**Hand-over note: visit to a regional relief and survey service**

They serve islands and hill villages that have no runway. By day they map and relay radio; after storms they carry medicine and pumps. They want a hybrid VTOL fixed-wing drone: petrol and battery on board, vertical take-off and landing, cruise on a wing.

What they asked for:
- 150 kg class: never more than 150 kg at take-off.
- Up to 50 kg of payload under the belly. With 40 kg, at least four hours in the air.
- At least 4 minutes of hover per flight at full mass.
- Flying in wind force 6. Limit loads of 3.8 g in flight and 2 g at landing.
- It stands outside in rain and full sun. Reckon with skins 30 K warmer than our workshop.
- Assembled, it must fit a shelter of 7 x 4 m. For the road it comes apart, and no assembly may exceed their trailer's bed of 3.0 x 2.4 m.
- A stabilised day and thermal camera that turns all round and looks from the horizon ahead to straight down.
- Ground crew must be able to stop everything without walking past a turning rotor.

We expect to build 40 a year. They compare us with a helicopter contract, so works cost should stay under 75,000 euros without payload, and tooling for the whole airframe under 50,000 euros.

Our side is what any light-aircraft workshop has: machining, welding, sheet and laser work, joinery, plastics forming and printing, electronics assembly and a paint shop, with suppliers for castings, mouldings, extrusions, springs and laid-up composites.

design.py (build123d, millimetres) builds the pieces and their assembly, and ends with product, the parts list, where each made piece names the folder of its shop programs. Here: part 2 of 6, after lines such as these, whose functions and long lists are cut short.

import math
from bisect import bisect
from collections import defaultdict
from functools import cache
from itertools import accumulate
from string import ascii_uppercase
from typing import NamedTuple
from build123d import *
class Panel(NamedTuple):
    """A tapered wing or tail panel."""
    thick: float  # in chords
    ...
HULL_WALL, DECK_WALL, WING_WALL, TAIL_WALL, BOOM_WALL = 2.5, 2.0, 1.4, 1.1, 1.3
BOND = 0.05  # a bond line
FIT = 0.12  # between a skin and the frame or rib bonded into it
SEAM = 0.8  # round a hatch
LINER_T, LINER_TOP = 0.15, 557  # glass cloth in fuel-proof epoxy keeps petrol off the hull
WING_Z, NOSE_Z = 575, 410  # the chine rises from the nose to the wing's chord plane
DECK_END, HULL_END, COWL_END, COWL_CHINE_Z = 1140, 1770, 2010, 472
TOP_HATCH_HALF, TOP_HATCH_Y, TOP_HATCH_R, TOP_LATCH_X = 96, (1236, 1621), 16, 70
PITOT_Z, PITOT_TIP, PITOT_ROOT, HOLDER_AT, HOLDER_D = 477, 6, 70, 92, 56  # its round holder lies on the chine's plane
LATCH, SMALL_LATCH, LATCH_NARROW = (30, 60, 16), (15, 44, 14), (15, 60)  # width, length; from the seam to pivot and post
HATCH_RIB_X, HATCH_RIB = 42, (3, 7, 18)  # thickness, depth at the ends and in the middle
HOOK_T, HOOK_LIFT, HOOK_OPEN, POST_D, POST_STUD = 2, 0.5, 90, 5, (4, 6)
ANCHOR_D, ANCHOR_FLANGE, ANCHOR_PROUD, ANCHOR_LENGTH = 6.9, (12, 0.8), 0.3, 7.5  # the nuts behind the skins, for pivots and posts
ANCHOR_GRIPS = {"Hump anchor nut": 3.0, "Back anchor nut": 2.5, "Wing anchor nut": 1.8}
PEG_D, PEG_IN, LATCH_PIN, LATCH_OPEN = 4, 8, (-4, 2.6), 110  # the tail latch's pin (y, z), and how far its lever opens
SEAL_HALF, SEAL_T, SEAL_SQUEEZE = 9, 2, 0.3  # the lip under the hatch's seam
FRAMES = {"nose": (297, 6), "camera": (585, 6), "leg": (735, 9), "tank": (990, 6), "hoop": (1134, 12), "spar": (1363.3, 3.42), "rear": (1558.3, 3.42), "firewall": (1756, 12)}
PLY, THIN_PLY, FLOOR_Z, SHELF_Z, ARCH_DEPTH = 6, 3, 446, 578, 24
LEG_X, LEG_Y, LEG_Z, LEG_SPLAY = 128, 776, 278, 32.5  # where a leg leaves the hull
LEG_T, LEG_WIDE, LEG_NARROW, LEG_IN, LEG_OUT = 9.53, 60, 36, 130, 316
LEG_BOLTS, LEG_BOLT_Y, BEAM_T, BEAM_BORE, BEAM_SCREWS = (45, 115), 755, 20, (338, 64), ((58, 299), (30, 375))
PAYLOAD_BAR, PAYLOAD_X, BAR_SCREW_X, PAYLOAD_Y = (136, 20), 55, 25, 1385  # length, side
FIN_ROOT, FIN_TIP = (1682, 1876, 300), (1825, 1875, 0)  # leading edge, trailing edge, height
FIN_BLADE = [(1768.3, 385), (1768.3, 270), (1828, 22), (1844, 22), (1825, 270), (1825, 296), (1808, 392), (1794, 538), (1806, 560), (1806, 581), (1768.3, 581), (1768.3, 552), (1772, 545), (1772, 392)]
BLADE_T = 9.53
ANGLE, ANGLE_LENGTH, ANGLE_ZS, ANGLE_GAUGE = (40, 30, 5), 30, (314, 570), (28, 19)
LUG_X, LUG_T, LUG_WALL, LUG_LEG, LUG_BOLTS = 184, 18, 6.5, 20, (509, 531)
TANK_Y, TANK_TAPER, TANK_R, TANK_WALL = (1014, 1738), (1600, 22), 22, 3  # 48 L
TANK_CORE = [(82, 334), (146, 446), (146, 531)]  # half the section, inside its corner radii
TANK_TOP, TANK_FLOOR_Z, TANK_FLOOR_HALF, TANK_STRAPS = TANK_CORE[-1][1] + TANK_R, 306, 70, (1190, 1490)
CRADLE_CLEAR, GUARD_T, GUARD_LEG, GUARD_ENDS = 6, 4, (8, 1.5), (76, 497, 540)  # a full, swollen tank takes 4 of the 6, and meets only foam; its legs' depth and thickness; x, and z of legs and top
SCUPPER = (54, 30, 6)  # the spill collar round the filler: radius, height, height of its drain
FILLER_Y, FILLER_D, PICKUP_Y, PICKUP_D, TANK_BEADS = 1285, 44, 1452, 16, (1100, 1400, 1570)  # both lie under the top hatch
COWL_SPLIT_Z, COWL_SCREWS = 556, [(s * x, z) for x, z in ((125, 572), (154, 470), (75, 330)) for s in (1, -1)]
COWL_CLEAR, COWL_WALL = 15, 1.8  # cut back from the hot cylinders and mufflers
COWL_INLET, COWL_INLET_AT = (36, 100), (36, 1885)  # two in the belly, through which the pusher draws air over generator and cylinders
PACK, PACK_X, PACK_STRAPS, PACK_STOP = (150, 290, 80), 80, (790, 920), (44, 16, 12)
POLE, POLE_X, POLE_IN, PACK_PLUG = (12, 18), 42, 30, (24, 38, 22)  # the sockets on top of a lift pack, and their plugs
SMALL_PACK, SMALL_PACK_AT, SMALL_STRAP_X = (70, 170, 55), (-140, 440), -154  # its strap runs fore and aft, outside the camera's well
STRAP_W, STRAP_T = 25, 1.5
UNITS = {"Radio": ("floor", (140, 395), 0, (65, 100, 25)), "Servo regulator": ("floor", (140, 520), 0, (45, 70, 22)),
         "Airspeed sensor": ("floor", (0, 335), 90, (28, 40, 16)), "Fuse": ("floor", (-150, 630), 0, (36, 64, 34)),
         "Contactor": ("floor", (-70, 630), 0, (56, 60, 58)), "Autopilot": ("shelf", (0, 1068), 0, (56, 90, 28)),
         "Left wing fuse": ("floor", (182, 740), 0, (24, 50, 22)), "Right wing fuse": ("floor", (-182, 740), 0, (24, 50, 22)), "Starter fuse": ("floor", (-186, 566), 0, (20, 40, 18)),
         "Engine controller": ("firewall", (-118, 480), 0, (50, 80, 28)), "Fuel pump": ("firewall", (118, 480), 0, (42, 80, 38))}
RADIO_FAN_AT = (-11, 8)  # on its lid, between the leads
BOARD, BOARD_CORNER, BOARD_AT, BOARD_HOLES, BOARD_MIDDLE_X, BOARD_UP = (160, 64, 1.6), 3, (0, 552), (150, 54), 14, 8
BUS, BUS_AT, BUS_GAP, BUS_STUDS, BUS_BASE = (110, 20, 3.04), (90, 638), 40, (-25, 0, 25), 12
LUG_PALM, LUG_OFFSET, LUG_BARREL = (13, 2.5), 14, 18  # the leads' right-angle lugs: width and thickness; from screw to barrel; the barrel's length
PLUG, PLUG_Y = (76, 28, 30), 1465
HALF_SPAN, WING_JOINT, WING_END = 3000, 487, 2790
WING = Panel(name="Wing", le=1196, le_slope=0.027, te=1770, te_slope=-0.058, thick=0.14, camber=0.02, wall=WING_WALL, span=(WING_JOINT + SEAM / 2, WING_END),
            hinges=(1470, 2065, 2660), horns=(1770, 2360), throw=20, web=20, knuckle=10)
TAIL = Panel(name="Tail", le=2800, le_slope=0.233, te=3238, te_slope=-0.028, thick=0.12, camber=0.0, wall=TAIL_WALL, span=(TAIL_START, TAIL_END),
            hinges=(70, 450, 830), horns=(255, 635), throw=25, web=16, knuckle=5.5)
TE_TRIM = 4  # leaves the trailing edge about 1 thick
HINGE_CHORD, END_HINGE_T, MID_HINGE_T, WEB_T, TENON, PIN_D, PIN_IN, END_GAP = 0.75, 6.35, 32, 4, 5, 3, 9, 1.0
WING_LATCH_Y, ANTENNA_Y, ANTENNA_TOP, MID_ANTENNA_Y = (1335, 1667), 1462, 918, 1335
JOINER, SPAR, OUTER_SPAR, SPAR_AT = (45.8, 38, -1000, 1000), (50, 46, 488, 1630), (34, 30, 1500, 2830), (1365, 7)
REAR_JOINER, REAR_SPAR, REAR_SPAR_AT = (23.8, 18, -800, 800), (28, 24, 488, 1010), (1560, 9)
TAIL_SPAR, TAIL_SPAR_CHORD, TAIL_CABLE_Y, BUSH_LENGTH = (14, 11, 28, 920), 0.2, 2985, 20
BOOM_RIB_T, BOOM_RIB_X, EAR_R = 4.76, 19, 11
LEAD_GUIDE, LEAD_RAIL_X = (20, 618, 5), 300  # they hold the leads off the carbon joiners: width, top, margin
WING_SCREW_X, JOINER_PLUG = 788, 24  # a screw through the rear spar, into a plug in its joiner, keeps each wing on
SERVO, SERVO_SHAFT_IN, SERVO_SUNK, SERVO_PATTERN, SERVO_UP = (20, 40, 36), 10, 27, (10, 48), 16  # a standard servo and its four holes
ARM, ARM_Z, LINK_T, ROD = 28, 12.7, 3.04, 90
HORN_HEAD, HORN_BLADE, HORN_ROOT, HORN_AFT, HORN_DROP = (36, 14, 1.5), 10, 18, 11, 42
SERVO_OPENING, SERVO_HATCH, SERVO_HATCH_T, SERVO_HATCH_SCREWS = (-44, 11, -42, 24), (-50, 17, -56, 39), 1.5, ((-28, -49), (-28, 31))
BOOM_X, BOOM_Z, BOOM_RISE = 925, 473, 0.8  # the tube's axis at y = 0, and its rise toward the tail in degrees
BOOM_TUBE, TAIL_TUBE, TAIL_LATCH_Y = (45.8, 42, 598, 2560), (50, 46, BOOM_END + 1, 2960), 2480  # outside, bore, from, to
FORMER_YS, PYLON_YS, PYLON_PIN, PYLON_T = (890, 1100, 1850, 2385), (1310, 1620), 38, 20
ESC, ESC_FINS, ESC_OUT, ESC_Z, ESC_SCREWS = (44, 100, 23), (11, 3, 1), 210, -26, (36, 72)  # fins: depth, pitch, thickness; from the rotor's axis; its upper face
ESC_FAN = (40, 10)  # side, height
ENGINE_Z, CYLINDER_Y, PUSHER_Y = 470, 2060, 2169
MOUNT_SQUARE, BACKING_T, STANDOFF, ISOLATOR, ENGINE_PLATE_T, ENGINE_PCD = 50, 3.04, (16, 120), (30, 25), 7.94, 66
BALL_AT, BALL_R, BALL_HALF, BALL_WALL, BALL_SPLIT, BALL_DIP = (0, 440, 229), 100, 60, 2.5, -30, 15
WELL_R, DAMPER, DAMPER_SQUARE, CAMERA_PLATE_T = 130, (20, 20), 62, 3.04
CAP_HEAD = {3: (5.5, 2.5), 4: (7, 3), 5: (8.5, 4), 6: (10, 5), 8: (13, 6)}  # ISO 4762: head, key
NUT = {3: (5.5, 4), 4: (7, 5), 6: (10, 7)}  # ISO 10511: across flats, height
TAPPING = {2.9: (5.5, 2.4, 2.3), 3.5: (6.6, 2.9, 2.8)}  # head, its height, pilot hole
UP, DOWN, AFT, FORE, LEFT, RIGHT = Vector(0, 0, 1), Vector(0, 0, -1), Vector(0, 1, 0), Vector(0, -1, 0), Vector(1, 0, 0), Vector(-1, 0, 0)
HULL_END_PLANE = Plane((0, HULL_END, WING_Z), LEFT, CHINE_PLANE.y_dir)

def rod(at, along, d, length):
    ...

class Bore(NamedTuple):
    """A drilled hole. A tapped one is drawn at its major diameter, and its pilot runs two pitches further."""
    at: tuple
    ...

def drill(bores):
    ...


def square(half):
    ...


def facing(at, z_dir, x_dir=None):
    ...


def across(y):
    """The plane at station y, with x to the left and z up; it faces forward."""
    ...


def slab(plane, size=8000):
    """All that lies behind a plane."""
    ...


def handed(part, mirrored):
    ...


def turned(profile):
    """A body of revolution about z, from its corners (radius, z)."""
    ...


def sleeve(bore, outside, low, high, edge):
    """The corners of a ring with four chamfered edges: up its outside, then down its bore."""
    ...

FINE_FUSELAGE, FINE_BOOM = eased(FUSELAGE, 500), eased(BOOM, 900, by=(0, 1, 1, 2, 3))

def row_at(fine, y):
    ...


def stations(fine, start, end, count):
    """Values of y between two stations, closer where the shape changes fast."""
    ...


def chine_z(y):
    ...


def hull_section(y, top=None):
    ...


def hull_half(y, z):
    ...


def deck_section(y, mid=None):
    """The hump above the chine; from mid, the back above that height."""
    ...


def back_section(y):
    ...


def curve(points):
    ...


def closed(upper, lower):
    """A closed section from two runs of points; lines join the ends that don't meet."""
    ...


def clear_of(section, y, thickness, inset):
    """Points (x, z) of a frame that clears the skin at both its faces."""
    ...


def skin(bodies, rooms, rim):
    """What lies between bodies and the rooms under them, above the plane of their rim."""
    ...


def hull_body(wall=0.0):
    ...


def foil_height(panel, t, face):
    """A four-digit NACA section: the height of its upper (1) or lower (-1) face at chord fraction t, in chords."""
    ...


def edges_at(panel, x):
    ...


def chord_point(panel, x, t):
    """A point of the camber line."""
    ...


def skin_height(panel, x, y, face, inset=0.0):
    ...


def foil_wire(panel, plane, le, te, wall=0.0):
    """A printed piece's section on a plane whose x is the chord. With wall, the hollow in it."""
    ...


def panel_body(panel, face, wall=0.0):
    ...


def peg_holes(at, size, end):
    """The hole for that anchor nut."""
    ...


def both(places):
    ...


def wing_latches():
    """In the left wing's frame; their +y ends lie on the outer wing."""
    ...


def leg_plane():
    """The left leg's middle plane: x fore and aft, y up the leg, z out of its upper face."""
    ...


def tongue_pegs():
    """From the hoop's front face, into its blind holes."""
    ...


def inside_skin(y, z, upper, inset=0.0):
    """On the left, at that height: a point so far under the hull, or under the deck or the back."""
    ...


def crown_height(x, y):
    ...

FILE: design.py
def cowl_body(wall=0.0):
    wires = []
    for y in stations(FINE_FUSELAGE, HULL_END - wall, COWL_END + wall, 8):
        mid = WING_Z - (WING_Z - COWL_CHINE_Z) * max((y - HULL_END) / (COWL_END - HULL_END), 0) ** 1.3
        upper, lower = deck_section(y, mid), hull_section(y, mid)
        inner = lambda run: [Vector(p.X * (1 - wall / run[0].X), y, mid + (p.Z - mid) * (1 - wall / abs(run[9].Z - mid))) for p in run]
        wires.append(closed(inner(upper), inner(lower)))
    return Solid.make_loft(wires)


@cache
def make_cowl(upper):
    """In two halves, of which the upper lifts off with the engine in place. Posts reach forward to the firewall; their screws lie at the foot of deep bores."""
    face, screws = sum(FRAMES["firewall"]), COWL_SCREWS[:2] if upper else COWL_SCREWS[2:]
    seam = Plane((0, HULL_END, COWL_SPLIT_Z), LEFT, (0, COWL_SPLIT_Z - COWL_CHINE_Z, COWL_END - HULL_END))
    with BuildPart() as cowl:
        add(cowl_body())
        add(cowl_body(COWL_WALL), mode=Mode.SUBTRACT)
        add([slab(HULL_END_PLANE.offset(SEAM)), slab(across(HULL_END + SEAM).reverse()), slab((seam if upper else seam.reverse()).offset(SEAM / 4))], mode=Mode.SUBTRACT)
        add(slab(across(COWL_END - COWL_CLEAR)), mode=Mode.SUBTRACT)
        for x, z in screws:
            add([rod((x, face, z), AFT, 13, 10), rod((x, face + 5, z), AFT, 13, 230) & cowl_body(1.2)])
        drill([Bore((x, face + depth, z), AFT, d, 240) for x, z in screws for depth, d in ((0, 3.8), (5, 9))])
        with BuildSketch(Plane.XY.offset(FIN_ROOT[2] + 10)):
            with Locations((0, COWL_INLET_AT[1])):
                with GridLocations(2 * COWL_INLET_AT[0], 0, 2, 1):
                    RectangleRounded(*COWL_INLET, 12)
        extrude(amount=40, both=True, mode=Mode.SUBTRACT)
        with Locations((0, FIN_BLADE[4][0] + 2, FIN_ROOT[2])):
            Box(BLADE_T + 2, 40, 60, align=(Align.CENTER, Align.MAX, Align.CENTER), mode=Mode.SUBTRACT)
    return cowl.part


@cache
def make_fin():
    """The rear leg's fairing: hollow, round a socket for its blade."""
    with BuildSketch(Plane.YZ) as blade:
        Polygon(*FIN_BLADE[1:5], (FIN_BLADE[4][0], 320), (FIN_BLADE[1][0] - 12, 320), align=None)
    round_blade = lambda gap, half: extrude(offset(blade.sketch, gap, kind=Kind.INTERSECTION), half, both=True)
    core, socket = round_blade(3, 30), round_blade(0.15, BLADE_T / 2 + 0.15)
    level = lambda z: Plane((0, 0, z), AFT, DOWN)
    shape = lambda share: Panel(thick=0.26 - 0.11 * share, camber=0)
    edges = lambda share: [tip + (root - tip) * share for root, tip in zip(FIN_ROOT, FIN_TIP)]
    section = lambda share, wall=0: foil_wire(shape(share), level(edges(share)[2]), *edges(share)[:2], wall)
    with BuildPart() as fin:
        add(Solid.make_loft([section(0), section(1)], ruled=True))
        add(Solid.make_loft([section(0.12, 3), section(1.02, 3)], ruled=True) - core, mode=Mode.SUBTRACT)
        add(socket, mode=Mode.SUBTRACT)
        with BuildSketch(Plane.YZ):
            belly = [(y, row_at(FINE_FUSELAGE, y)[2] - FIT) for y in range(FIN_ROOT[0] - 10, HULL_END + 41, 23)]
            with BuildLine():
                Spline(belly)
                Polyline(belly[-1], (FIN_ROOT[1] + 10, belly[-1][1]), (FIN_ROOT[1] + 10, 400), (belly[0][0], 400), belly[0])
            make_face()
        extrude(amount=40, both=True, mode=Mode.SUBTRACT)
    return fin.part


# ================================================================ frames and floors
def frame_face(name, top, upper=None, fit=FIT, lining=0.0):
    """A frame's outline: in the hull up to top, and on under the upper skin if there is one."""
    y, thickness = FRAMES[name]
    lower = clear_of(lambda at: hull_section(at, top), y, thickness, HULL_WALL + FIT + lining)
    if not upper:
        return Face(closed([lower[0], lower[-1]], lower)) & Face.make_rect(600, 600, Plane((0, top - 300, 0)))
    over = curve(clear_of(upper, y, thickness, DECK_WALL + fit)).trim(0.02, 0.98)
    return Face(Wire([over, Edge.make_line(over @ 1, lower[-1]), curve(lower[::-1]), Edge.make_line(lower[0], over @ 0)]))


def chine_band(name, low, top):
    """A frame between two heights about the chine, close to the skins all the way."""
    faces = (FRAMES[name][0], sum(FRAMES[name]))
    rims = [min(chine_z(y), WING_Z) for y in faces]
    heights = [low, rims[0] - 0.5, rims[1] + 0.3, *(rims[1] + 1 + (top - rims[1] - 1) * k / 3 for k in range(4))]
    side = [(min(inside_skin(y, z, z > rims[1] + 0.5).X for y in faces) - 1.3 * FIT, z) for z in heights]
    return Face(Wire.make_polygon(side + [(-x, z) for x, z in side[::-1]]))


def tank_section(grow):
    with BuildSketch() as section:
        Polygon(*TANK_CORE, *((-x, z) for x, z in TANK_CORE[::-1]), align=None)
        offset(amount=TANK_R + grow)
    return section.sketch


def plate_across(outline, y, thickness):
    with BuildPart() as plate:
        with BuildSketch(across(y)):
            add(outline)
        extrude(amount=thickness, dir=AFT)
    return plate.part


@cache
def make_nose_frame():
    with BuildSketch() as outline:
        top = chine_z(FRAMES["nose"][0]) - 4
        add(frame_face("nose", top, deck_section, FIT + SEAL_T - SEAL_SQUEEZE))  # the hatch's seal passes over it
        with Locations((0, 503)):
            Ellipse(135, 50, mode=Mode.SUBTRACT)
        with Locations((0, 378)):
            Ellipse(125, 42, mode=Mode.SUBTRACT)
    return plate_across(outline.sketch, *FRAMES["nose"])


@cache
def make_camera_frame():
    with BuildSketch() as outline:
        add(frame_face("camera", FLOOR_Z - PLY - BOND))
        with Locations((0, 355)):
            with GridLocations(160, 0, 2, 1):
                Circle(58, mode=Mode.SUBTRACT)
    return plate_across(outline.sketch, *FRAMES["camera"])


def beam_screws():
    return [(side * x, z) for x, z in BEAM_SCREWS for side in (1, -1)]


def payload_bars():
    """The middles of two bars in the belly, behind the tank frame and ahead of the rear cradle; +y points into the plate."""
    half = PAYLOAD_BAR[1] / 2
    stations_of = {"tank": (sum(FRAMES["tank"]) + half, 180), "rear": (FRAMES["rear"][0] - half, 0)}
    return {name: Location((0, y, round(row_at(FINE_FUSELAGE, y)[2]) + half + 11), (0, 0, turn)) for name, (y, turn) in stations_of.items()}


def bar_screws(name):
    return [(side * BAR_SCREW_X, payload_bars()[name].position.Z) for side in (1, -1)] if name in payload_bars() else []


@cache
def make_leg_frame():
    with BuildSketch() as outline:
        add(frame_face("leg", FLOOR_Z - PLY - BOND))
        with Locations(beam_screws()):
            Circle(3.2, mode=Mode.SUBTRACT)
        with Locations((0, BEAM_BORE[0])):
            Circle(BEAM_BORE[1] / 2 - 4, mode=Mode.SUBTRACT)
        with Locations((0, 378)):
            with GridLocations(260, 0, 2, 1):
                Circle(38, mode=Mode.SUBTRACT)
    return plate_across(outline.sketch, *FRAMES["leg"])


@cache
def make_tank_frame():
    """With the shelf and the bay wall, it shuts the fuel off from batteries and electrics; frame and shelf are bonded to the skins all round, and the wall to the hoop."""
    y = FRAMES["tank"][0]
    with BuildSketch() as outline:
        add([frame_face("tank", chine_z(y) - 3), chine_band("tank", chine_z(y) - 6, SHELF_Z - PLY - BOND)])
        with Locations(bar_screws("tank")):
            Circle(3.2, mode=Mode.SUBTRACT)
    return plate_across(outline.sketch, *FRAMES["tank"])


HOOP_OPENING, HOOP_FOOT = (185, 62), 500
# Where the cables pass the bay wall, each sealed in its hole: x on either side and diameter for the wings; x and diameter for engine and antenna
WING_LEADS = {"plus": (122, 8), "minus": (111, 8), "signals": (99, 6), "servos": (90, 5), "coax": (83, 2.5)}
AFT_LEADS = {"supply": (-77, 5), "signals": (-70, 4), "generator": (-63, 5), "starter plus": (-55, 5.5), "starter minus": (-47, 5.5), "coax": (0, 2.5)}
WING_LEAD_Z, AFT_LEAD_Z = 592, 606


@cache
def make_bay_wall():
    """Closes the hoop above the shelf."""
    holes = [(side * x, WING_LEAD_Z, d) for x, d in WING_LEADS.values() for side in (1, -1)] + [(x, AFT_LEAD_Z, d) for x, d in AFT_LEADS.values()]
    with BuildSketch() as outline:
        with Locations((0, SHELF_Z - PLY)):
            Ellipse(HOOP_OPENING[0] + 8, HOOP_OPENING[1] + 8)
            with Locations((0, PLY + BOND)):
                Rectangle(600, 100, align=(Align.CENTER, Align.MAX), mode=Mode.SUBTRACT)
        for x, z, d in holes:
            with Locations((x, z)):
                Circle(d / 2 + 0.4, mode=Mode.SUBTRACT)
    return plate_across(outline.sketch, FRAMES["hoop"][0] - THIN_PLY - BOND, THIN_PLY)


@cache
def make_hoop():
    """Backs the seam between hatch and back, and carries the shelf."""
    with BuildSketch() as outline:
        add(frame_face("hoop", WING_Z - 5, lambda y: deck_section(y, min(chine_z(y), WING_Z)), FIT + 2 * BOND))
        add(chine_band("hoop", WING_Z - 8, WING_Z + 10))
        with Locations((0, TANK_TOP + 3)):
            Rectangle(2 * (TANK_CORE[-1][0] + TANK_R + 3), 400, align=(Align.CENTER, Align.MAX), mode=Mode.SUBTRACT)
        with Locations((0, HOOP_FOOT)):
            Rectangle(600, 400, align=(Align.CENTER, Align.MAX), mode=Mode.SUBTRACT)
        with BuildSketch(mode=Mode.SUBTRACT):
            with Locations((0, SHELF_Z - PLY - BOND)):
                Ellipse(*HOOP_OPENING)
                Rectangle(400, 100, align=(Align.CENTER, Align.MAX), mode=Mode.SUBTRACT)
    return plate_across(outline.sketch, *FRAMES["hoop"])


@cache
def make_drilled_hoop():
    with BuildPart() as hoop:
        add(make_hoop())
        drill(tongue_pegs())
    return hoop.part


@cache
def make_cradle(name):
    """A U round the tank, straight under a wing joiner; its arms carry the joiner's lugs."""
    d, z, _ = LUGS[name]
    with BuildSketch() as outline:
        add(frame_face(name, WING_Z + z - d / 2 - LUG_WALL - 7, lining=LINER_T + FIT))
        add(tank_section(CRADLE_CLEAR), mode=Mode.SUBTRACT)
        with Locations((0, TANK_CORE[1][1])):
            Rectangle(2 * (TANK_CORE[-1][0] + TANK_R + CRADLE_CLEAR), 200, align=(Align.CENTER, Align.MIN), mode=Mode.SUBTRACT)
        with Locations((0, TANK_FLOOR_Z - PLY - BOND)):
            Rectangle(2 * TANK_FLOOR_HALF + 0.4, 20, align=(Align.CENTER, Align.MIN), mode=Mode.SUBTRACT)
        with Locations([(side * LUG_X, z) for side in (1, -1) for z in LUG_BOLTS] + bar_screws(name)):
            Circle(3.2, mode=Mode.SUBTRACT)
    return plate_across(outline.sketch, *FRAMES[name])


@cache
def make_edge_guard(name):
    """A U of closed-cell foam over a cradle's left edge, about the cradle's middle plane."""
    half, (deep, thick), (inner, legs, top) = FRAMES[name][1] / 2 + BOND, GUARD_LEG, GUARD_ENDS

    def band(near, far, high):
        with BuildSketch() as strip:
            add(tank_section(CRADLE_CLEAR + far))
            add(tank_section(CRADLE_CLEAR + near), mode=Mode.SUBTRACT)
            with Locations((inner, high)):
                Rectangle(200, 400, align=(Align.MIN, Align.MAX), mode=Mode.INTERSECT)
        return strip.sketch

    with BuildPart() as guard:
        with BuildSketch(Plane.XZ):
            add(band(-GUARD_T, -BOND, top))
        extrude(amount=half + thick, both=True)
        for y in (half, -half - thick):
            with BuildSketch(across(y)):
                add(band(-1, deep, legs))
            extrude(amount=thick, dir=AFT)
    return guard.part


COAX_AT, COAX_D = Vector(20, TOP_HATCH_Y[0], 634), 6.3  # the top hatch's antenna plugs in at the front arch


@cache
def make_coax_end(socket):
    """A push-pull pair; z = 0 is the arch's rear face."""
    r = COAX_D / 2
    if socket:
        return turned([(0, -14), (r, -14), (r, 0), (r + 1.5, 0), (r + 1.5, 2), (r - 1, 2), (r - 1, 8), (0, 8)])
    return turned([(r - 1, 2.2), (r + 1, 2.2), (r + 1, 14), (2, 20), (0, 20), (0, 8.2), (r - 1, 8.2)])


@cache
def make_arch(y):
    """Bonded under the back, as a ledge for one end of the top hatch."""
    over = clear_of(back_section, y - 4.5, 9, DECK_WALL + FIT)[3:-3]
    with BuildSketch() as outline:
        add(Face(closed(over, [(x, z - ARCH_DEPTH * (1 - abs(x) / 300)) for x, z in over])))
        with Locations([(side * HATCH_RIB_X, crown_height(HATCH_RIB_X, y) - DECK_WALL - HATCH_RIB[1] - 1.5) for side in (1, -1)]):
            Rectangle(HATCH_RIB[0] + 0.2, 20, align=(Align.CENTER, Align.MIN), mode=Mode.SUBTRACT)
        if y == COAX_AT.Y:
            with Locations((COAX_AT.X, COAX_AT.Z)):
                Circle(COAX_D / 2 + 0.1, mode=Mode.SUBTRACT)
    return plate_across(outline.sketch, y - 4.5, 9)


def unit_place(name):
    base, (u, v), turn, _ = UNITS[name]
    if base == "firewall":
        return facing((u, sum(FRAMES["firewall"]), v), AFT, RIGHT)
    return Location((u, v, FLOOR_Z if base == "floor" else SHELF_Z), (0, 0, turn))


def unit_screws(name):
    return [unit_place(name) * Pos(0, end * (UNITS[name][3][1] / 2 + 6), 3) for end in (1, -1)]


def unit_pilots(base):
    return [at.position for name in UNITS if UNITS[name][0] == base for at in unit_screws(name)]


FIREWALL_GROMMETS, GLAND_D, GLAND_SQUEEZE = [(-70, 580), (70, 580), (-95, 572)], 16.8, 0.8  # x, z: wires, fuel line, starter leads
# Each gland is tight on every line that passes it: x and z from its middle, and diameter
GLANDS = {"Supply gland": [(-3.3, -2, 5), (3.3, -2, 5), (0, 4, 4)], "Fuel gland": [(-4, 0, 2.5), (2, 0, 6)], "Starter gland": [(-3.5, 0, 5.5), (3.5, 0, 5.5)]}


@cache
def make_firewall():
    with BuildSketch() as outline:
        add(frame_face("firewall", WING_Z - 3, back_section))
        holes = [([(x, ENGINE_Z + z) for x, z in square(MOUNT_SQUARE)], 8.4), ([(at.position.X, at.position.Z) for at in angle_bolts()], 6.4), (COWL_SCREWS, TAPPING[3.5][2]),
                 ([(p.X, p.Z) for p in unit_pilots("firewall")], TAPPING[2.9][2]), (FIREWALL_GROMMETS, GLAND_D)]
        for spots, d in holes:
            with Locations(spots):
                Circle(d / 2, mode=Mode.SUBTRACT)
    return plate_across(outline.sketch, *FRAMES["firewall"])


@cache
def make_gland(name):
    """Its flange lies on z = 0, and its lip catches behind the firewall."""
    r, low = GLAND_D / 2 + GLAND_SQUEEZE, -FRAMES["firewall"][1] - 0.1
    with BuildPart() as gland:
        add(turned([(0, low - 2.5), (GLAND_D / 2 - 0.4, low - 2.5), (r + 0.5, low), (r, low), (r, 0), (r + 1.5, 0), (r + 1.5, 1.5), (0, 1.5)]))
        drill([Bore((-x, z, 2), DOWN, d, 20) for x, z, d in GLANDS[name]])
    return gland.part


def wing_lead_y(lead):
    """Where it runs out through the wing's root."""
    return PLUG_Y - 24 + 12 * list(WING_LEADS).index(lead)


OVER_JOINER = WING_Z + SPAR_AT[1] + 30


@cache
def make_lead_guide(side):
    """A nylon saddle on the joiner, with an eye for each lead that crosses it."""
    wide, top, margin = LEAD_GUIDE
    leads = [(side * x, d) for x, d in WING_LEADS.values()] + [(x, d) for x, d in AFT_LEADS.values() if x * side > 0]
    low, high = min(x - d / 2 for x, d in leads) - margin, max(x + d / 2 for x, d in leads) + margin
    with BuildPart() as guide:
        with BuildSketch(Plane.YZ.offset(low)):
            with Locations((SPAR_AT[0], top)):
                RectangleRounded(wide, 18, 2, align=(Align.CENTER, Align.MAX))
            with Locations((SPAR_AT[0], WING_Z + SPAR_AT[1])):
                Circle(JOINER[0] / 2 + FIT, mode=Mode.SUBTRACT)
        extrude(amount=high - low)
        drill([Bore((x, SPAR_AT[0] - wide, OVER_JOINER), AFT, d + 0.6, 2 * wide) for x, d in leads])
    return guide.part


@cache
def make_lead_rail():
    """Threaded on both joiners in a wing's root, it carries the leads to the plug; z = 0 is the chord plane."""
    tubes = ((SPAR_AT, JOINER[0]), (REAR_SPAR_AT, REAR_JOINER[0]))
    with BuildPart() as rail:
        with BuildSketch(Plane.YZ):
            with Locations((SPAR_AT[0], REAR_SPAR_AT[1])):
                Rectangle(REAR_SPAR_AT[0] - SPAR_AT[0], 20, align=(Align.MIN, Align.CENTER))
            for at, d in tubes:
                with Locations(at):
                    Circle(d / 2 + 6)
                    Circle(d / 2 + 0.1, mode=Mode.SUBTRACT)
            for lead, (_, d) in WING_LEADS.items():
                with Locations((wing_lead_y(lead), REAR_SPAR_AT[1])):
                    Circle(d / 2 + 0.4, mode=Mode.SUBTRACT)
        extrude(amount=THIN_PLY / 2, both=True)
    return rail.part


def board_holes():
    return [(a * BOARD_HOLES[0] / 2, b * BOARD_HOLES[1] / 2) for a, b in square(1)] + [(side * BOARD_MIDDLE_X, 0) for side in (1, -1)]


@cache
def make_floor():
    front, rear = sum(FRAMES["nose"]) + BOND, FRAMES["tank"][0] - BOND
    ys = [front + (rear - front) * k / 10 for k in range(11)]
    side = [(hull_half(y, FLOOR_Z - PLY) - (HULL_WALL + FIT) * 1.04, y) for y in ys]
    slots = [(s * PACK_X + e * (PACK[0] / 2 + 1.5), y) for s in (1, -1) for e in (1, -1) for y in PACK_STRAPS]
    with BuildPart() as floor:
        with BuildSketch(Plane.XY.offset(FLOOR_Z)):
            add(Face(closed(side, [(-x, y) for x, y in side])))
            with Locations(slots):
                Rectangle(4.4, STRAP_W + 2, mode=Mode.SUBTRACT)
            with Locations([(SMALL_STRAP_X, SMALL_PACK_AT[1] + e * (SMALL_PACK[1] / 2 + 1.5)) for e in (1, -1)]):
                Rectangle(STRAP_W + 2, 4.4, mode=Mode.SUBTRACT)
            with Locations([(s * PACK_X, y) for s in (1, -1) for y in (866, 954)]):
                RectangleRounded(110, 40, 14, mode=Mode.SUBTRACT)
            with Locations((PACK_X, LEG_Y + 6), (-PACK_X, LEG_Y + 6)):  # hand holes, over the legs' screws
                RectangleRounded(96, 66, 14, mode=Mode.SUBTRACT)
            with Locations(BALL_AT[:2]):
                Circle(16, mode=Mode.SUBTRACT)
                with Locations(square(DAMPER_SQUARE)):
                    Circle(2.2, mode=Mode.SUBTRACT)
            with Locations([(p.X, p.Y) for p in unit_pilots("floor")] + [(BOARD_AT[0] + x, BOARD_AT[1] + y) for x, y in board_holes()]):
                Circle(TAPPING[2.9][2] / 2, mode=Mode.SUBTRACT)
        extrude(amount=-PLY)
    return floor.part


@cache
def make_shelf():
    front, rear = FRAMES["tank"][0], FRAMES["hoop"][0] - BOND
    side = [(inside_skin(y, SHELF_Z, True).X - 1.3 * FIT, y) for y in (front + (rear - front) * k / 4 for k in range(5))]
    with BuildPart() as shelf:
        with BuildSketch(Plane.XY.offset(SHELF_Z)):
            Polygon(*side, *((-x, y) for x, y in side[::-1]), align=None)
            with Locations([(p.X, p.Y) for p in unit_pilots("shelf")]):
                Circle(TAPPING[2.9][2] / 2, mode=Mode.SUBTRACT)
        extrude(amount=-PLY)
    return shelf.part


@cache
def make_tank_floor():
    front, rear = sum(FRAMES["tank"]) + BOND, FRAMES["firewall"][0] - 14
    with BuildPart() as floor:
        with BuildSketch(Plane.XY.offset(TANK_FLOOR_Z)):
            with Locations((0, (front + rear) / 2)):
                Rectangle(2 * TANK_FLOOR_HALF, rear - front)
                with GridLocations(0, 140, 1, 5):
                    SlotOverall(100, 70, rotation=90, mode=Mode.SUBTRACT)
        extrude(amount=-PLY)
    return floor.part


@cache
def make_tank_pad():
    with BuildPart() as pad:
        with BuildSketch(Plane.XY.offset(TANK_FLOOR_Z)):
            with Locations((0, sum(TANK_Y) / 2)):
                RectangleRounded(2 * TANK_FLOOR_HALF - 6, TANK_Y[1] - TANK_Y[0] - 50, 10)
        extrude(amount=TANK_CORE[0][1] - TANK_R - TANK_FLOOR_Z)
    return pad.part


@cache
def make_tank_buffer():
    """Foam at each end of the tank."""
    with BuildPart() as buffer:
        with BuildSketch():
            RectangleRounded(70, 120, 10)
        extrude(amount=TANK_Y[0] - sum(FRAMES["tank"]))
    return buffer.part


@cache
def make_pack_stop():
    with BuildPart() as stop:
        with BuildSketch():
            RectangleRounded(*PACK_STOP[:2], 3)
        extrude(amount=PACK_STOP[2])
    return stop.part

def tank_body(wall=0.0):
    """The tank's outside, or with wall the room in it."""
    (start, narrower), half, end = TANK_TAPER, TANK_CORE[-1][0], TANK_Y[1] - TANK_R
    with BuildPart() as body:
        with BuildSketch(across(TANK_Y[0] + TANK_R)):
            Polygon(*TANK_CORE, *((-x, z) for x, z in TANK_CORE[::-1]), align=None)
        extrude(amount=end - TANK_Y[0] - TANK_R, dir=AFT)
        for side in (1, -1):
            split(bisect_by=Plane((side * half, start, 0), z_dir=(side * (end - start), narrower, 0)), keep=Keep.BOTTOM)
        offset(amount=TANK_R - wall)
        with BuildSketch(Plane((0, FILLER_Y, TANK_TOP - 10))):
            Circle(FILLER_D / 2 + 16 - wall)
        extrude(amount=28 - wall, taper=3)
        fillet(body.edges().group_by(Axis.Z)[-1], 8 - wall)
        if wall:  # the powder rounds the neck's root inside
            fillet(body.edges().filter_by(GeomType.CIRCLE).filter_by_position(Axis.Z, TANK_TOP - wall - 0.1, TANK_TOP - wall + 0.1), wall)
        add([rod((-200, y, TANK_TOP + 14), LEFT, 2 * (22 + wall), 400) for y in TANK_BEADS], mode=Mode.SUBTRACT)
    return body.part


def tank_holes():
    return [Bore((0, FILLER_Y, TANK_TOP + 19), DOWN, FILLER_D, 6), Bore((0, PICKUP_Y, TANK_TOP + 1), DOWN, PICKUP_D, 6)]


@cache
def make_tank():
    with BuildPart() as tank:
        add(tank_body())
        add(tank_body(TANK_WALL), mode=Mode.SUBTRACT)
        drill(tank_holes())
    return tank.part


def strap(inside):
    """A closed webbing strap round a section across y."""
    with BuildPart() as band:
        with BuildSketch(Plane.XZ):
            add(inside)
            offset(amount=STRAP_T)
            add(inside, mode=Mode.SUBTRACT)
        extrude(amount=STRAP_W / 2, both=True)
    return band.part


@cache
def make_tank_strap():
    low, (x, z) = TANK_FLOOR_Z - PLY - 0.05, TANK_CORE[0]
    with BuildSketch() as inside:
        add(tank_section(0.05))
        Polygon((-TANK_FLOOR_HALF - 0.1, low), (TANK_FLOOR_HALF + 0.1, low), (x + 11, z - 19), (-x - 11, z - 19), align=None)
    return strap(inside.sketch)


@cache
def make_pack_strap(wide, high):
    with BuildSketch() as inside:
        with Locations((0, (high - PLY) / 2)):
            Rectangle(wide + 0.1, high + PLY + 0.1)
    return strap(inside.sketch)


@cache
def make_scupper():
    """A rubber collar that grips the filler's neck and leads spilt petrol to its drain."""
    (r, high, drain), neck = SCUPPER, FILLER_D / 2 + 15
    with BuildPart() as scupper:
        add(turned([(neck, 0), (r, 0), (r, high), (r - 1.5, high), (r - 1.5, 2), (neck + 2.5, 2), (neck + 2.5, 7), (neck - 0.4, 7)]))
        add(rod((r - 1, 0, drain), LEFT, 8, 13))
        drill([Bore((r - 3, 0, drain), LEFT, 6, 16)])
    return scupper.part


@cache
def make_bung(d, flange, barb=False):
    """An expanding rubber plug with its cap: the filler, or the fuel pick-up and vent."""
    squeeze = 0.6  # 15% of its 4 mm rubber wall
    with BuildPart() as bung:
        add(turned([(0, -9), (d / 2 - 1, -9), (d / 2 + squeeze, -7), (d / 2 + squeeze, 0), (flange / 2, 0), (flange / 2, 7), (flange / 2 - 2, 9), (0, 9)]))
        if barb:
            add([rod((0, 0, 9), UP, 12, 12), rod((0, 0, 16), LEFT, 6, 16), rod((0, 0, 16), RIGHT, 4, 12)])
        else:
            with Locations((0, 0, 12)):
                Box(6, d - 6, 6)
    return bung.part


def lug_holes(reach):
    return [Bore((0, reach, z - WING_Z), FORE, 6, 16.5, True) for z in LUG_BOLTS]


LUGS = {"spar": (JOINER[0], SPAR_AT[1], SPAR_AT[0] - sum(FRAMES["spar"])), "rear": (REAR_JOINER[0], REAR_SPAR_AT[1], FRAMES["rear"][0] - REAR_SPAR_AT[0])}


@cache
def make_lug(name):
    """Its origin lies under the joiner's axis, on the chord plane; its leg faces +y, and puts the ring round that axis."""
    d, z, reach = LUGS[name]
    low = LUG_BOLTS[0] - 9 - WING_Z
    with BuildPart() as lug:
        with BuildSketch(Plane.YZ) as outline:
            with Locations((0, z)):
                Circle(d / 2 + LUG_WALL)
            Polygon((reach, z), (-d / 2 - LUG_WALL + 1, z), (reach - LUG_LEG, low), (reach, low), align=None)
            fillet(outline.vertices().filter_by(lambda v: low + 1 < v.Y < z - 0.5), 4.5)
            with Locations((0, z)):
                Circle(d / 2 + 0.1, mode=Mode.SUBTRACT)
        extrude(amount=LUG_T / 2, both=True)
        chamfer(lug.edges().filter_by(lambda e: e.geom_type == GeomType.CIRCLE and abs(e.radius - d / 2 - 0.1) < 0.01), 0.4)
        drill(lug_holes(reach))
    return lug.part


@cache
def make_camera_well():
    """Keeps the weather out of the hull, from the camera's opening up to the floor."""
    with BuildPart() as well:
        with BuildSketch(Plane.XY.offset(FLOOR_Z - PLY - BOND)):
            with Locations(BALL_AT[:2]):
                Circle(WELL_R + 6.5)
                Circle(WELL_R + 5, mode=Mode.SUBTRACT)
        extrude(amount=-220)
        add(hull_body(HULL_WALL + FIT), mode=Mode.INTERSECT)
    return well.part


# ================================================================ legs
@cache
def make_leg():
    with BuildPart() as leg:
        with BuildSketch():
            side = [(LEG_NARROW / 2, -LEG_OUT), (LEG_WIDE / 2, 0), (LEG_WIDE / 2, LEG_IN)]
            Polygon(*side, *((-x, y) for x, y in side[::-1]), align=None)
            with Locations([(LEG_BOLT_Y - LEG_Y, y) for y in LEG_BOLTS]):
                Circle(3.2, mode=Mode.SUBTRACT)
        extrude(amount=LEG_T / 2, both=True)
    return leg.part


BEAM_AT = Pos(0, sum(FRAMES["leg"]), BEAM_BORE[0])


def beam_threads():
    for_legs = both(BEAM_AT.inverse() * leg_plane().location * Pos(LEG_BOLT_Y - LEG_Y, y, -LEG_T / 2) for y in LEG_BOLTS)
    return [*(Bore(at.position, -Plane(at).z_dir, 6, 17.5, True) for at in for_legs), *(Bore((x, 0, z - BEAM_BORE[0]), AFT, 6, 16.5, True) for x, z in beam_screws())]


@cache
def make_leg_beam():
    """Both legs bolt to its sloping ends, so that their moments meet in it and not in the plywood."""
    side = [leg_plane().from_local_coords((0, y, -LEG_T / 2)) - BEAM_AT.position for y in (15, LEG_IN)]
    with BuildPart() as beam:
        with BuildSketch(across(0)):
            Polygon(*((p.X, p.Z) for p in side), *((-p.X, p.Z) for p in side[::-1]), align=None)
            Circle(BEAM_BORE[1] / 2, mode=Mode.SUBTRACT)
        extrude(amount=BEAM_T, dir=AFT)
        chamfer(beam.edges().filter_by(GeomType.CIRCLE), 0.4)
        drill(beam_threads())
    return beam.part


BAR_THREADS = [bore for side in (1, -1) for bore in (Bore((side * PAYLOAD_X, 0, -PAYLOAD_BAR[1] / 2), UP, 8, PAYLOAD_BAR[1], True),
                                                      Bore((side * BAR_SCREW_X, PAYLOAD_BAR[1] / 2, 0), FORE, 6, PAYLOAD_BAR[1], True))]


@cache
def make_payload_bar():
    """A payload hangs on four M8, through holes in the belly."""
    with BuildPart() as bar:
        Box(PAYLOAD_BAR[0], PAYLOAD_BAR[1], PAYLOAD_BAR[1])
        drill(BAR_THREADS)
    return bar.part


ANGLE_HOLES = [Bore((0, ANGLE_GAUGE[0], 0), UP, 6.4, ANGLE[2] + 1), Bore((0, 0, ANGLE_GAUGE[1]), AFT, 6.4, ANGLE[2] + 1)]


def angle_place(z):
    """An angle on the left of the fin's blade: y aft from the firewall, z out from the blade."""
    return facing((BLADE_T / 2, sum(FRAMES["firewall"]), z), LEFT, DOWN)


def angle_bolts():
    """Their heads lie on the firewall's front."""
    return [facing((side * (BLADE_T / 2 + ANGLE_GAUGE[1]), FRAMES["firewall"][0], z), FORE) for side in (1, -1) for z in ANGLE_ZS]


@cache
def make_fin_angle():
    long, short, wall = ANGLE
    with BuildPart() as angle:
        with BuildSketch(Plane.YZ):
            Rectangle(long, wall, align=Align.MIN)
            Rectangle(wall, short, align=Align.MIN)
        extrude(amount=ANGLE_LENGTH / 2, both=True)
        drill(ANGLE_HOLES)
    return angle.part


@cache
def make_fin_blade():
    """Carries the tail's share of a landing from the fin's tip up to the firewall."""
    with BuildPart() as blade:
        with BuildSketch(Plane.YZ):
            Polygon(*FIN_BLADE, align=None)
            with Locations([(sum(FRAMES["firewall"]) + ANGLE_GAUGE[0], z) for z in ANGLE_ZS]):
                Circle(3.2, mode=Mode.SUBTRACT)
        extrude(amount=BLADE_T / 2, both=True)
    return blade.part


@cache
def make_foot():
    """In the leg's frame: a level sole under a socket."""
    leg = leg_plane()
    sole = Plane((0, -LEG_Z / leg.y_dir.Z, 0), LEFT, leg.to_local_coords(leg.origin + UP))
    with BuildPart() as foot:
        with BuildSketch(sole):
            RectangleRounded(62, 46, 20)
        extrude(amount=7)
        fillet(foot.faces().sort_by(Axis(sole.origin, sole.z_dir))[-1].edges(), 3)
        with BuildSketch(across(-LEG_OUT + 16)):
            RectangleRounded(LEG_NARROW + 8, LEG_T + 6, 3)
        extrude(amount=36)
        split(bisect_by=sole)
        with BuildSketch(across(-LEG_OUT - BOND)):
            Rectangle(LEG_NARROW + 1.6, LEG_T + 0.4)
        extrude(amount=-30, mode=Mode.SUBTRACT)
    return foot.part


# ================================================================ fittings and electrics
@cache
def make_anchor_nut(name):
    """Its barrel stands through a skin, and its flange is bonded behind it."""
    r, (flange, thick), low = ANCHOR_D / 2, ANCHOR_FLANGE, -ANCHOR_GRIPS[name]
    return turned([(2, 0), (r - 0.3, 0), (r, -0.3), (r, low), (flange / 2, low), (flange / 2, low - thick), (r, low - thick), (r, -ANCHOR_LENGTH), (2, -ANCHOR_LENGTH)])


ANCHOR_THREAD = Bore((0, 0, 0), DOWN, POST_STUD[0], ANCHOR_LENGTH)


@cache
def make_latch_stud(head, foot):
    """A shouldered stud whose head laps a hook: its pivot, with a foot that holds the detent, or its post."""
    r, (d, long), top = POST_D / 2, POST_STUD, HOOK_LIFT + HOOK_T + 0.1
    under = [(foot / 2, 0), (foot / 2, HOOK_LIFT - 0.05), (r, HOOK_LIFT - 0.05)] if foot else [(r, 0)]
    with BuildPart() as stud:
        add(turned([(0, -long), (d / 2, -long), (d / 2, 0), *under, (r, top), (head / 2, top), (head / 2, top + 0.6), (head / 2 - 1, top + 1.3), (0, top + 1.3)]))
        key_socket(top + 1.3, 2.5, 2)
    return stud.part


@cache
def make_hook(size):
    """About its pivot. It swings in the skin's plane, under the post's head. Its slot is an arc about the pivot, so no pull on the hatch turns it."""
    wide, long, reach = size
    with BuildPart() as hook:
        with BuildSketch(Plane.XY.offset(HOOK_LIFT)):
            with Locations((0, reach)):
                RectangleRounded(wide, long, wide / 8)
            Circle(POST_D / 2 + 0.05, mode=Mode.SUBTRACT)
            SlotArc(Edge.make_circle(2 * reach, start_angle=45, end_angle=90), POST_D + 0.2, mode=Mode.SUBTRACT)
        extrude(amount=HOOK_T)
    return hook.part


@cache
def make_tail_latch(size):
    """A saddle on the tail tube: two cheeks hold its lever's pin."""
    (wide, long), (y, z) = size, LATCH_PIN
    with BuildPart() as base:
        with BuildSketch():
            with Locations((0, -SEAM)):
                RectangleRounded(wide, long / 2 - SEAM, wide / 8, align=(Align.CENTER, Align.MAX))
        extrude(amount=1.2, both=True)
        add(rod((0, -long, -TAIL_TUBE[0] / 2), AFT, TAIL_TUBE[0], 2 * long), mode=Mode.SUBTRACT)
        with Locations((0, y, 0)):
            with GridLocations(wide * 0.75, 0, 2, 1):
                Box(wide * 0.15, 4.4, z + 1.3, align=(Align.CENTER, Align.CENTER, Align.MIN))
        add([rod((-wide * 0.35, y, z), LEFT, 1.2, wide * 0.7), rod((0, PEG_IN - long / 2, 0.5), DOWN, PEG_D, 2.1)])
    return base.part


@cache
def make_tail_latch_lever(size, hook):
    """Its pin drops into the boom's tube, and lines up the holes for the tail's screw."""
    (wide, long), (y, z) = size, LATCH_PIN
    with BuildPart() as flap:
        with BuildSketch():
            RectangleRounded(wide, long / 2, wide / 8, align=(Align.CENTER, Align.MIN))
        extrude(amount=1.6)
        with BuildSketch(Plane.YZ):
            Polygon((y, z - 1.2), (long * 0.35, z - 1.2), (long * 0.35, z), (0, z + 1.2), (y, z + 1.2), align=None)
            with Locations((y, z)):
                Circle(1.3)
                Circle(0.65, mode=Mode.SUBTRACT)
        extrude(amount=wide * 0.3 - 0.1, both=True)
        with Locations((0, long / 2 - PEG_IN, 0)):
            Cone(1.2, PEG_D / 2 - 0.2, hook, align=(Align.CENTER, Align.CENTER, Align.MAX))
    return flap.part


@cache
def make_pitot():
    tip = PITOT_ROOT - PITOT_TIP
    return turned([(1, tip), (2.5, tip), (3.5, tip - 3), (3.5, 3), (5, 0), (5, -50), (1, -50)])


@cache
def make_antenna(d, length, stud):
    return turned([(0, -stud), (3.15, -stud), (3.15, 0), (d / 2, 0), (d / 2, length - 1.5), (d / 2 - 1.5, length), (0, length)])


@cache
def make_gnss_antenna():
    return turned([(0, 0), (27, 0), (30, -3), (30, -18), (0, -18)])


@cache
def make_stop_switch():
    return turned([(0, -34), (11, -34), (11, 0.3), (14, 0.3), (14, 3), (7, 3), (7, 7), (15, 7), (15, 10), (10, 13), (0, 13)])


@cache
def make_unit(size):
    """A cased unit on a flange with two screw holes."""
    wide, long, high = size
    with BuildPart() as unit:
        with BuildSketch():
            RectangleRounded(wide, long, 4)
        extrude(amount=high)
        chamfer(unit.edges().group_by(Axis.Z)[-1], 1.5)
        with BuildSketch():
            RectangleRounded(wide * 0.6, long + 22, 4)
            with GridLocations(0, long + 12, 1, 2):
                Circle(1.6, mode=Mode.SUBTRACT)
        extrude(amount=3)
        with BuildSketch(Plane.XY.offset(high)):
            with GridLocations(wide / 6, 0, 4, 1):
                Rectangle(2, long * 0.7)
        extrude(amount=-1, mode=Mode.SUBTRACT)
    return unit.part


@cache
def make_radio():
    """A fan on its lid blows down through fins that open toward the middle of the bay."""
    size, (depth, pitch, thick), (side, tall) = UNITS["Radio"][3], ESC_FINS, ESC_FAN
    lid = Plane((*RADIO_FAN_AT, size[2]))
    with BuildPart() as radio:
        add(make_unit(size))
        with BuildSketch(lid):
            with Locations((side / 2, 0)), GridLocations(0, pitch, 1, side // pitch):
                Rectangle(size[0], pitch - thick, align=(Align.MAX, Align.CENTER))
        extrude(amount=-depth, mode=Mode.SUBTRACT)
        with BuildSketch(lid):
            Rectangle(side, side)
            Circle(side / 2 - 1, mode=Mode.SUBTRACT)
            Circle(side / 5)
            with PolarLocations(side * 0.32, 7):
                Rectangle(side * 0.27, 1.5)
        extrude(amount=tall)
    return radio.part


@cache
def make_pack(size):
    with BuildPart() as pack:
        Box(*size, align=(Align.CENTER, Align.CENTER, Align.MIN))
        fillet(pack.edges().filter_by(Axis.Z), 6)
        if size == PACK:
            drill([Bore(at, DOWN, *POLE) for at in poles()])
    return pack.part


def poles():
    return [Vector(side * POLE_X, POLE_IN - PACK[1] / 2, PACK[2]) for side in (1, -1)]


@cache
def make_pack_plug():
    """Right-angled; its lead leaves toward -y."""
    with BuildPart() as plug:
        with BuildSketch():
            with Locations((0, PACK_PLUG[0] / 2)):
                RectangleRounded(*PACK_PLUG[:2], 8, align=(Align.CENTER, Align.MAX))
        extrude(amount=PACK_PLUG[2])
        add(rod((0, 0, 0), DOWN, POLE[0], POLE[1] - 2))
    return plug.part


@cache
def make_board():
    with BuildPart() as board:
        with BuildSketch():
            RectangleRounded(*BOARD[:2], BOARD_CORNER)
            with Locations(board_holes()):
                Circle(1.6, mode=Mode.SUBTRACT)
        extrude(amount=BOARD[2])
    return board.part


@cache
def make_spacer():
    return turned([(1.6, 0), (3.5, 0), (3.5, BOARD_UP), (1.6, BOARD_UP)])


BUS_SCREW_X, BUS_LID, BUS_WIDE = BUS[0] / 2 - 8, 38, BUS_GAP + 2 * LUG_OFFSET + 20
PACK_LEAD, WING_LEAD = 11, WING_LEADS["plus"][1]
# the plus (-1) or minus (1) bar, the screw on it, the lead's diameter
BUS_LEADS = [(end, x, PACK_LEAD if x * end > 0 else WING_LEAD) for end in (-1, 1) for x in BUS_STUDS]


@cache
def make_cable_lug(d):
    """Its palm lies on z = 0, and its barrel stands at +y."""
    with BuildPart() as lug:
        with BuildSketch():
            with Locations((0, LUG_OFFSET / 2)):
                SlotCenterToCenter(LUG_OFFSET, LUG_PALM[0], rotation=90)
            Circle(3.2, mode=Mode.SUBTRACT)
        extrude(amount=LUG_PALM[1])
        add(rod((0, LUG_OFFSET, 1), UP, d + 3, LUG_BARREL + 1))
        drill([Bore((0, LUG_OFFSET, LUG_BARREL + 2), DOWN, d + 0.2, LUG_BARREL - 3)])
    return lug.part


@cache
def make_bus_bar():
    with BuildPart() as bar:
        with BuildSketch():
            RectangleRounded(*BUS[:2], 3)
            with Locations([(x, 0) for x in BUS_STUDS]):
                Circle(3.2, mode=Mode.SUBTRACT)
            with GridLocations(2 * BUS_SCREW_X, 0, 2, 1):
                Circle(1.9, mode=Mode.SUBTRACT)
        extrude(amount=BUS[2])
    return bar.part


@cache
def make_bus_base():
    """Holds the two bars apart, with a wall between them and hexagonal pockets that keep their nuts from turning."""
    nuts = [(x, end * BUS_GAP / 2) for end, x, _ in BUS_LEADS]
    with BuildPart() as base:
        with BuildSketch():
            RectangleRounded(BUS[0] + 6, BUS_GAP + BUS[1] + 6, 5)
            with Locations(nuts):
                Circle(3.4, mode=Mode.SUBTRACT)
            with GridLocations(2 * BUS_SCREW_X, BUS_GAP, 2, 2):
                Circle(TAPPING[3.5][2] / 2, mode=Mode.SUBTRACT)
        extrude(amount=BUS_BASE)
        with BuildSketch(Plane.XY.offset(BUS_BASE)):
            with Locations(nuts):
                RegularPolygon(NUT[6][0] / 2 + 0.2, 6, major_radius=False)
        extrude(amount=-NUT[6][1] - 0.1, mode=Mode.SUBTRACT)
        Box(BUS[0], 3, BUS_BASE + 14, align=(Align.CENTER, Align.CENTER, Align.MIN))
        Cylinder(4.5, BUS_LID, align=(Align.CENTER, Align.CENTER, Align.MIN))
        drill([Bore((0, 0, BUS_LID), DOWN, TAPPING[2.9][2], 10)])
    return base.part


@cache
def make_bus_cover():
    """Keeps fingers and tools off the 100 V bars; it slides up the leads."""
    with BuildPart() as cover:
        with BuildSketch(Plane.XY.offset(0.3)):
            RectangleRounded(BUS[0] + 10, BUS_WIDE, 3)
        extrude(amount=BUS_LID + 1.7)
        Box(BUS[0] + 7, BUS_WIDE - 3, 2 * BUS_LID, mode=Mode.SUBTRACT)
        drill([Bore((0, 0, BUS_LID), UP, 3.2, 2), *(Bore((x, end * (BUS_GAP / 2 + LUG_OFFSET), BUS_LID), UP, d + 1, 2) for end, x, d in BUS_LEADS)])
    return cover.part


@cache
def make_wing_plug(socket):
    """A blind-mate pair about the wing joint; each half's back faces +y."""
    wide, high, long = PLUG
    with BuildPart() as half:
        with BuildSketch(across(SEAM / 2)):
            RectangleRounded(wide, high, 5)
        extrude(amount=-long)
        with BuildSketch(across(SEAM / 2)):
            RectangleRounded(wide - 8 + 0.4 * socket, high - 8 + 0.4 * socket, 3)
        extrude(amount=-16 if socket else 16, mode=Mode.SUBTRACT if socket else Mode.ADD)
        if not socket:
            chamfer(half.edges().group_by(Axis.Y)[0], 2)
    return half.part


@cache
def make_tube(size, along="X"):
    """Along x about its middle, or along y in its place; its ends are chamfered to lead in."""
    outside, bore, start, end = size
    middle = (start + end) / 2 * (along == "X")
    with BuildPart() as tube:
        with BuildSketch(Plane.XY):
            corners = sleeve(bore, outside, start - middle, end - middle, 1 if outside - bore > 5 else 0.5)
            Polygon(*(corners if along == "Y" else [(x, r) for r, x in corners[::-1]]), align=None)
        revolve(axis=Axis.X if along == "X" else Axis.Y)
    return tube.part


@cache
def make_drilled_tube(size, xs):
    """The rear spar or its joiner, with the holes for the wings' screws."""
    with BuildPart() as tube:
        add(make_tube(size))
        drill([Bore((x - sum(size[2:]) / 2, 0, 0), DOWN, 6.4, size[0]) for x in xs])
    return tube.part


JOINER_PLUG_OUT = sleeve(0, REAR_JOINER[1] - 2 * BOND, -JOINER_PLUG / 2, JOINER_PLUG / 2, 0.5)[:4]
JOINER_PLUG_THREAD = Bore((REAR_JOINER[1] / 2, 0, 0), RIGHT, 6, REAR_JOINER[1], True)


@cache
def make_joiner_plug():
    with BuildPart() as plug:
        add(turned([(0, -JOINER_PLUG / 2), *JOINER_PLUG_OUT, (0, JOINER_PLUG / 2)]))
        drill([JOINER_PLUG_THREAD])
    return plug.part


# ================================================================ standard parts
def key_socket(z, key, depth):
    with BuildSketch(Plane.XY.offset(z)) as hexagon:
        RegularPolygon(key / 2, 6, major_radius=False)
    extrude(hexagon.sketch, amount=-depth, mode=Mode.SUBTRACT)


@cache
def make_cap_screw(d, length):
    head, key = CAP_HEAD[d]
    with BuildPart() as screw:
        add(turned([(0, -length), (d / 2, -length), (d / 2, 0), (head / 2, 0), (head / 2, d * 0.9), (head / 2 - d * 0.1, d), (0, d)]))
        key_socket(d, key, d / 2)
    return screw.part


@cache
def make_button_screw(length):
    """ISO 7380 M8."""
    with BuildPart() as screw:
        add(turned([(0, -length), (4, -length), (4, 0), (7, 0), (7, 0.7), (6.3, 1.8), (3.2, 4.4), (0, 4.4)]))
        key_socket(4.4, 5, 3)
    return screw.part


@cache
def make_tapping_screw(d, length):
    head, high, _ = TAPPING[d]
    return turned([(0, -length), (0.3, -length), (d / 2, 0.8 * d - length), (d / 2, 0), (head / 2, 0), (head / 2, high / 2), (head / 3, high), (0, high)])


@cache
def make_nut(d):
    flats, high = NUT[d]
    with BuildPart() as nut:
        with BuildSketch():
            RegularPolygon(flats / 2, 6, major_radius=False)
        extrude(amount=high * 0.75)
        Cylinder(flats * 0.47, high, align=(Align.CENTER, Align.CENTER, Align.MIN))
        Hole(d / 2)
    return nut.part


@cache
def make_washer(size):
    bore, outside, thick = size
    return turned([(bore / 2, 0), (outside / 2, 0), (outside / 2, thick), (bore / 2, thick)])


@cache
def make_pin(length):
    r = PIN_D / 2
    return turned([(0, 0), (r - 0.3, 0), (r, 0.3), (r, length - 0.3), (r - 0.3, length), (0, length)])


@cache
def make_bearing(size, inner):
    bore, outside, wide, ring = size
    low, high = (bore, ring) if inner else (ring + 0.2, outside)
    return turned(sleeve(low, high, 0, wide, 0.3))


def bobbin_thread(size, d):
    return Bore((0, 0, size[1]), DOWN, d, d + 3)


@cache
def make_bobbin(size, d, stud):
    """A rubber mount: a stud under z = 0, a tapped hole in its top."""
    r, high = size[0] / 2, size[1]
    with BuildPart() as bobbin:
        add(turned([(0, -stud), (d / 2, -stud), (d / 2, 0), (r, 0), (r, 2), (r * 0.85, high / 2), (r, high - 2), (r, high), (0, high)]))
        drill([bobbin_thread(size, d)])
    return bobbin.part


# ================================================================ wing and tail panels; each is drawn along x from its root
def hinge_at(panel, x):
    """On the hinge line: x along it, y aft."""
    at = chord_point(panel, x, HINGE_CHORD)
    along = (chord_point(panel, x + 1, HINGE_CHORD) - at).normalized()
    return facing(at, along.cross(UP.cross(along)), along)


def nose_radius(panel, x):
    le, te = edges_at(panel, x)
    return (te - le) * (foil_height(panel, HINGE_CHORD, 1) - foil_height(panel, HINGE_CHORD, 0)) - 0.2


def height_in(panel, frame, x, y, face, inset=0.0):
    """A skin's height over a point of a frame that lies in the panel."""
    p = (frame * Pos(x, y, 0)).position
    return skin_height(panel, p.X, p.Y, face, inset) - p.Z


def horn_place(panel, x):
    """In the hinge's frame at x: on the control surface's upper face."""
    top = lambda y: Vector(0, y, height_in(panel, hinge_at(panel, x), 0, y, 1) + 0.4)
    return facing(top(HORN_AFT), LEFT.cross(top(HORN_AFT + 1) - top(HORN_AFT - 1)), LEFT)


def linkage(panel, x):
    """In the hinge's frame at x: the servo's axis, its arm's pin and the horn's pin."""
    horn = (horn_place(panel, x) * Pos(0, 0, -HORN_DROP)).position
    z = height_in(panel, hinge_at(panel, x), 0, horn.Y - ROD, -1) + SERVO_UP
    pin = Vector(0, horn.Y - math.sqrt(ROD ** 2 - (z - ARM - horn.Z) ** 2), z - ARM)
    return pin + UP * ARM, pin, horn


def servo_place(panel, x):
    return facing(linkage(panel, x)[0] + RIGHT * ARM_Z, LEFT, DOWN)


def bay_outline(panel):
    """In plan: what is cut off behind, along the trailing edge and for the two control surfaces. The skins' lips end just ahead of the hinge."""
    start, end = panel.hinges[0] - END_HINGE_T / 2 - END_GAP, panel.hinges[-1] + END_HINGE_T / 2 + END_GAP
    root, tip = panel.span[0] - 20, panel.span[1] + 20
    lip = lambda x: (x, chord_point(panel, x, HINGE_CHORD).Y - 0.3 * nose_radius(panel, x) - 2.5)
    edge = lambda x: (x, edges_at(panel, x)[1] - TE_TRIM)
    with BuildSketch() as bay:
        Polygon(edge(root), edge(start), lip(start), lip(end), edge(end), edge(tip), (tip, panel.te + 60), (root, panel.te + 60), align=None)
        fillet(bay.vertices().sort_by(Axis.Y)[:2], 3.3)
    return bay.sketch


def hatch_screws(panel, x):
    """In the hinge's frame at x: the servo hatch's screws, on the lower skin's outer face; z points out."""
    frame, axis = hinge_at(panel, x), linkage(panel, x)[0]
    under = lambda u, v: Vector(u, axis.Y + v, height_in(panel, frame, u, axis.Y + v, -1))
    across_skin = lambda u, v: (under(u + 1, v) - under(u - 1, v), under(u, v + 1) - under(u, v - 1))
    return [facing(under(u, v), across_skin(u, v)[1].cross(across_skin(u, v)[0]), across_skin(u, v)[0]) for u, v in SERVO_HATCH_SCREWS]


def skin_holes(panel, face):
    if face > 0:
        return wing_top_holes() if panel is WING else []
    seats = [Plane(hinge_at(panel, x) * at) for x in panel.horns for at in hatch_screws(panel, x)]
    wing_screw = [Bore((WING_SCREW_X, REAR_SPAR_AT[0], skin_height(WING, WING_SCREW_X, REAR_SPAR_AT[0], -1) - 3), UP, 12.5, 8)] if panel is WING else []
    return [Bore(seat.origin + seat.z_dir, -seat.z_dir, 3.2, 4) for seat in seats] + wing_screw


def underside_openings(panel):
    """In plan: the way to each servo, and the way down into the boom."""
    x0, x1, y0, y1 = SERVO_OPENING
    with BuildSketch() as openings:
        for x in panel.horns:
            at = hinge_at(panel, x) * Pos(linkage(panel, x)[0] + Vector(x0 + x1, y0 + y1) / 2)
            with Locations(Location((at.position.X, at.position.Y, 0), at.orientation.Z)):
                RectangleRounded(x1 - x0, y1 - y0, 6)
        if panel is WING:
            with Locations((BOOM_X, sum(PYLON_YS) / 2)):
                RectangleRounded(2 * BOOM_RIB_X + BOOM_RIB_T + 3, PYLON_YS[1] - PYLON_YS[0] + 56, 4)
    return openings.sketch


def antenna_seat():
    return Vector(BOOM_X, ANTENNA_Y, skin_height(WING, BOOM_X, ANTENNA_Y, 1))


def wing_top_holes():
    return [*(peg_holes(at, LATCH, 1) for at in wing_latches()), Bore(antenna_seat() + UP * 2, DOWN, 6.5, 8)]


@cache
def make_panel_skin(panel, face, mirrored=False):
    with BuildPart() as shell:
        add(skin([panel_body(panel, face)], [panel_body(panel, face, panel.wall)], Plane.XY if face > 0 else Plane.XY.reverse()))
        with BuildSketch():
            add(bay_outline(panel))
            if face < 0:
                add(underside_openings(panel))
        extrude(amount=80, both=True, mode=Mode.SUBTRACT)
        if skin_holes(panel, face):
            drill(skin_holes(panel, face))
    return handed(shell.part, mirrored)


def spar_point(panel, x):
    return Vector(x, *SPAR_AT) if panel is WING else chord_point(TAIL, x, TAIL_SPAR_CHORD)


def rib_place(panel, x):
    """Ribs ahead of the control surfaces stand square to their hinge line."""
    return hinge_at(panel, x) if panel.hinges[0] < x < panel.hinges[-1] else Pos(chord_point(panel, x, HINGE_CHORD))


def on_rib(frame, line):
    """Where a straight line, given by its point at any x, passes a rib: y, z, and the slope at which it passes."""
    a, b = (Plane(frame).to_local_coords(line(frame.position.X + step)) for step in (0, 10))
    at = a + (b - a) * (a.X / (a.X - b.X))
    return at.Y, at.Z, abs((b - a).Y / (b - a).X)


def rib_outline(panel, x, thickness, wall):
    """Inside both skins, with the hole for the spar. y runs aft from the hinge line."""
    frame = rib_place(panel, x)
    le, te = edges_at(panel, x)
    nose = on_rib(frame, lambda at: chord_point(panel, at, 0.02))[0] + 2.5
    tail = -panel.web - WEB_T - BOND if panel.hinges[0] < x < panel.hinges[-1] else (te - le) * (1 - HINGE_CHORD) - (2 * wall + 4) / (2.2 * panel.thick)
    ys = [nose + (tail - nose) * (k / 14) ** 1.7 for k in range(15)]
    edge = lambda face: [(y, face * min(face * height_in(panel, frame, e * thickness / 2, y, face, wall + FIT) for e in (1, -1))) for y in ys]
    d = TAIL_SPAR[0] if panel is TAIL else JOINER[0] if x < WING_JOINT else SPAR[0] if x < SPAR[3] else OUTER_SPAR[0]
    y, z, slope = on_rib(frame, lambda at: spar_point(panel, at))
    with BuildSketch() as outline:
        add(Face(closed(edge(1), edge(-1))))
        with Locations((y, z)):
            if slope < 0.001:
                Circle(d / 2 + 0.1, mode=Mode.SUBTRACT)
            else:
                SlotOverall(d * math.hypot(1, slope) + thickness * slope + 0.3, d + 0.2, mode=Mode.SUBTRACT)
    return outline.sketch
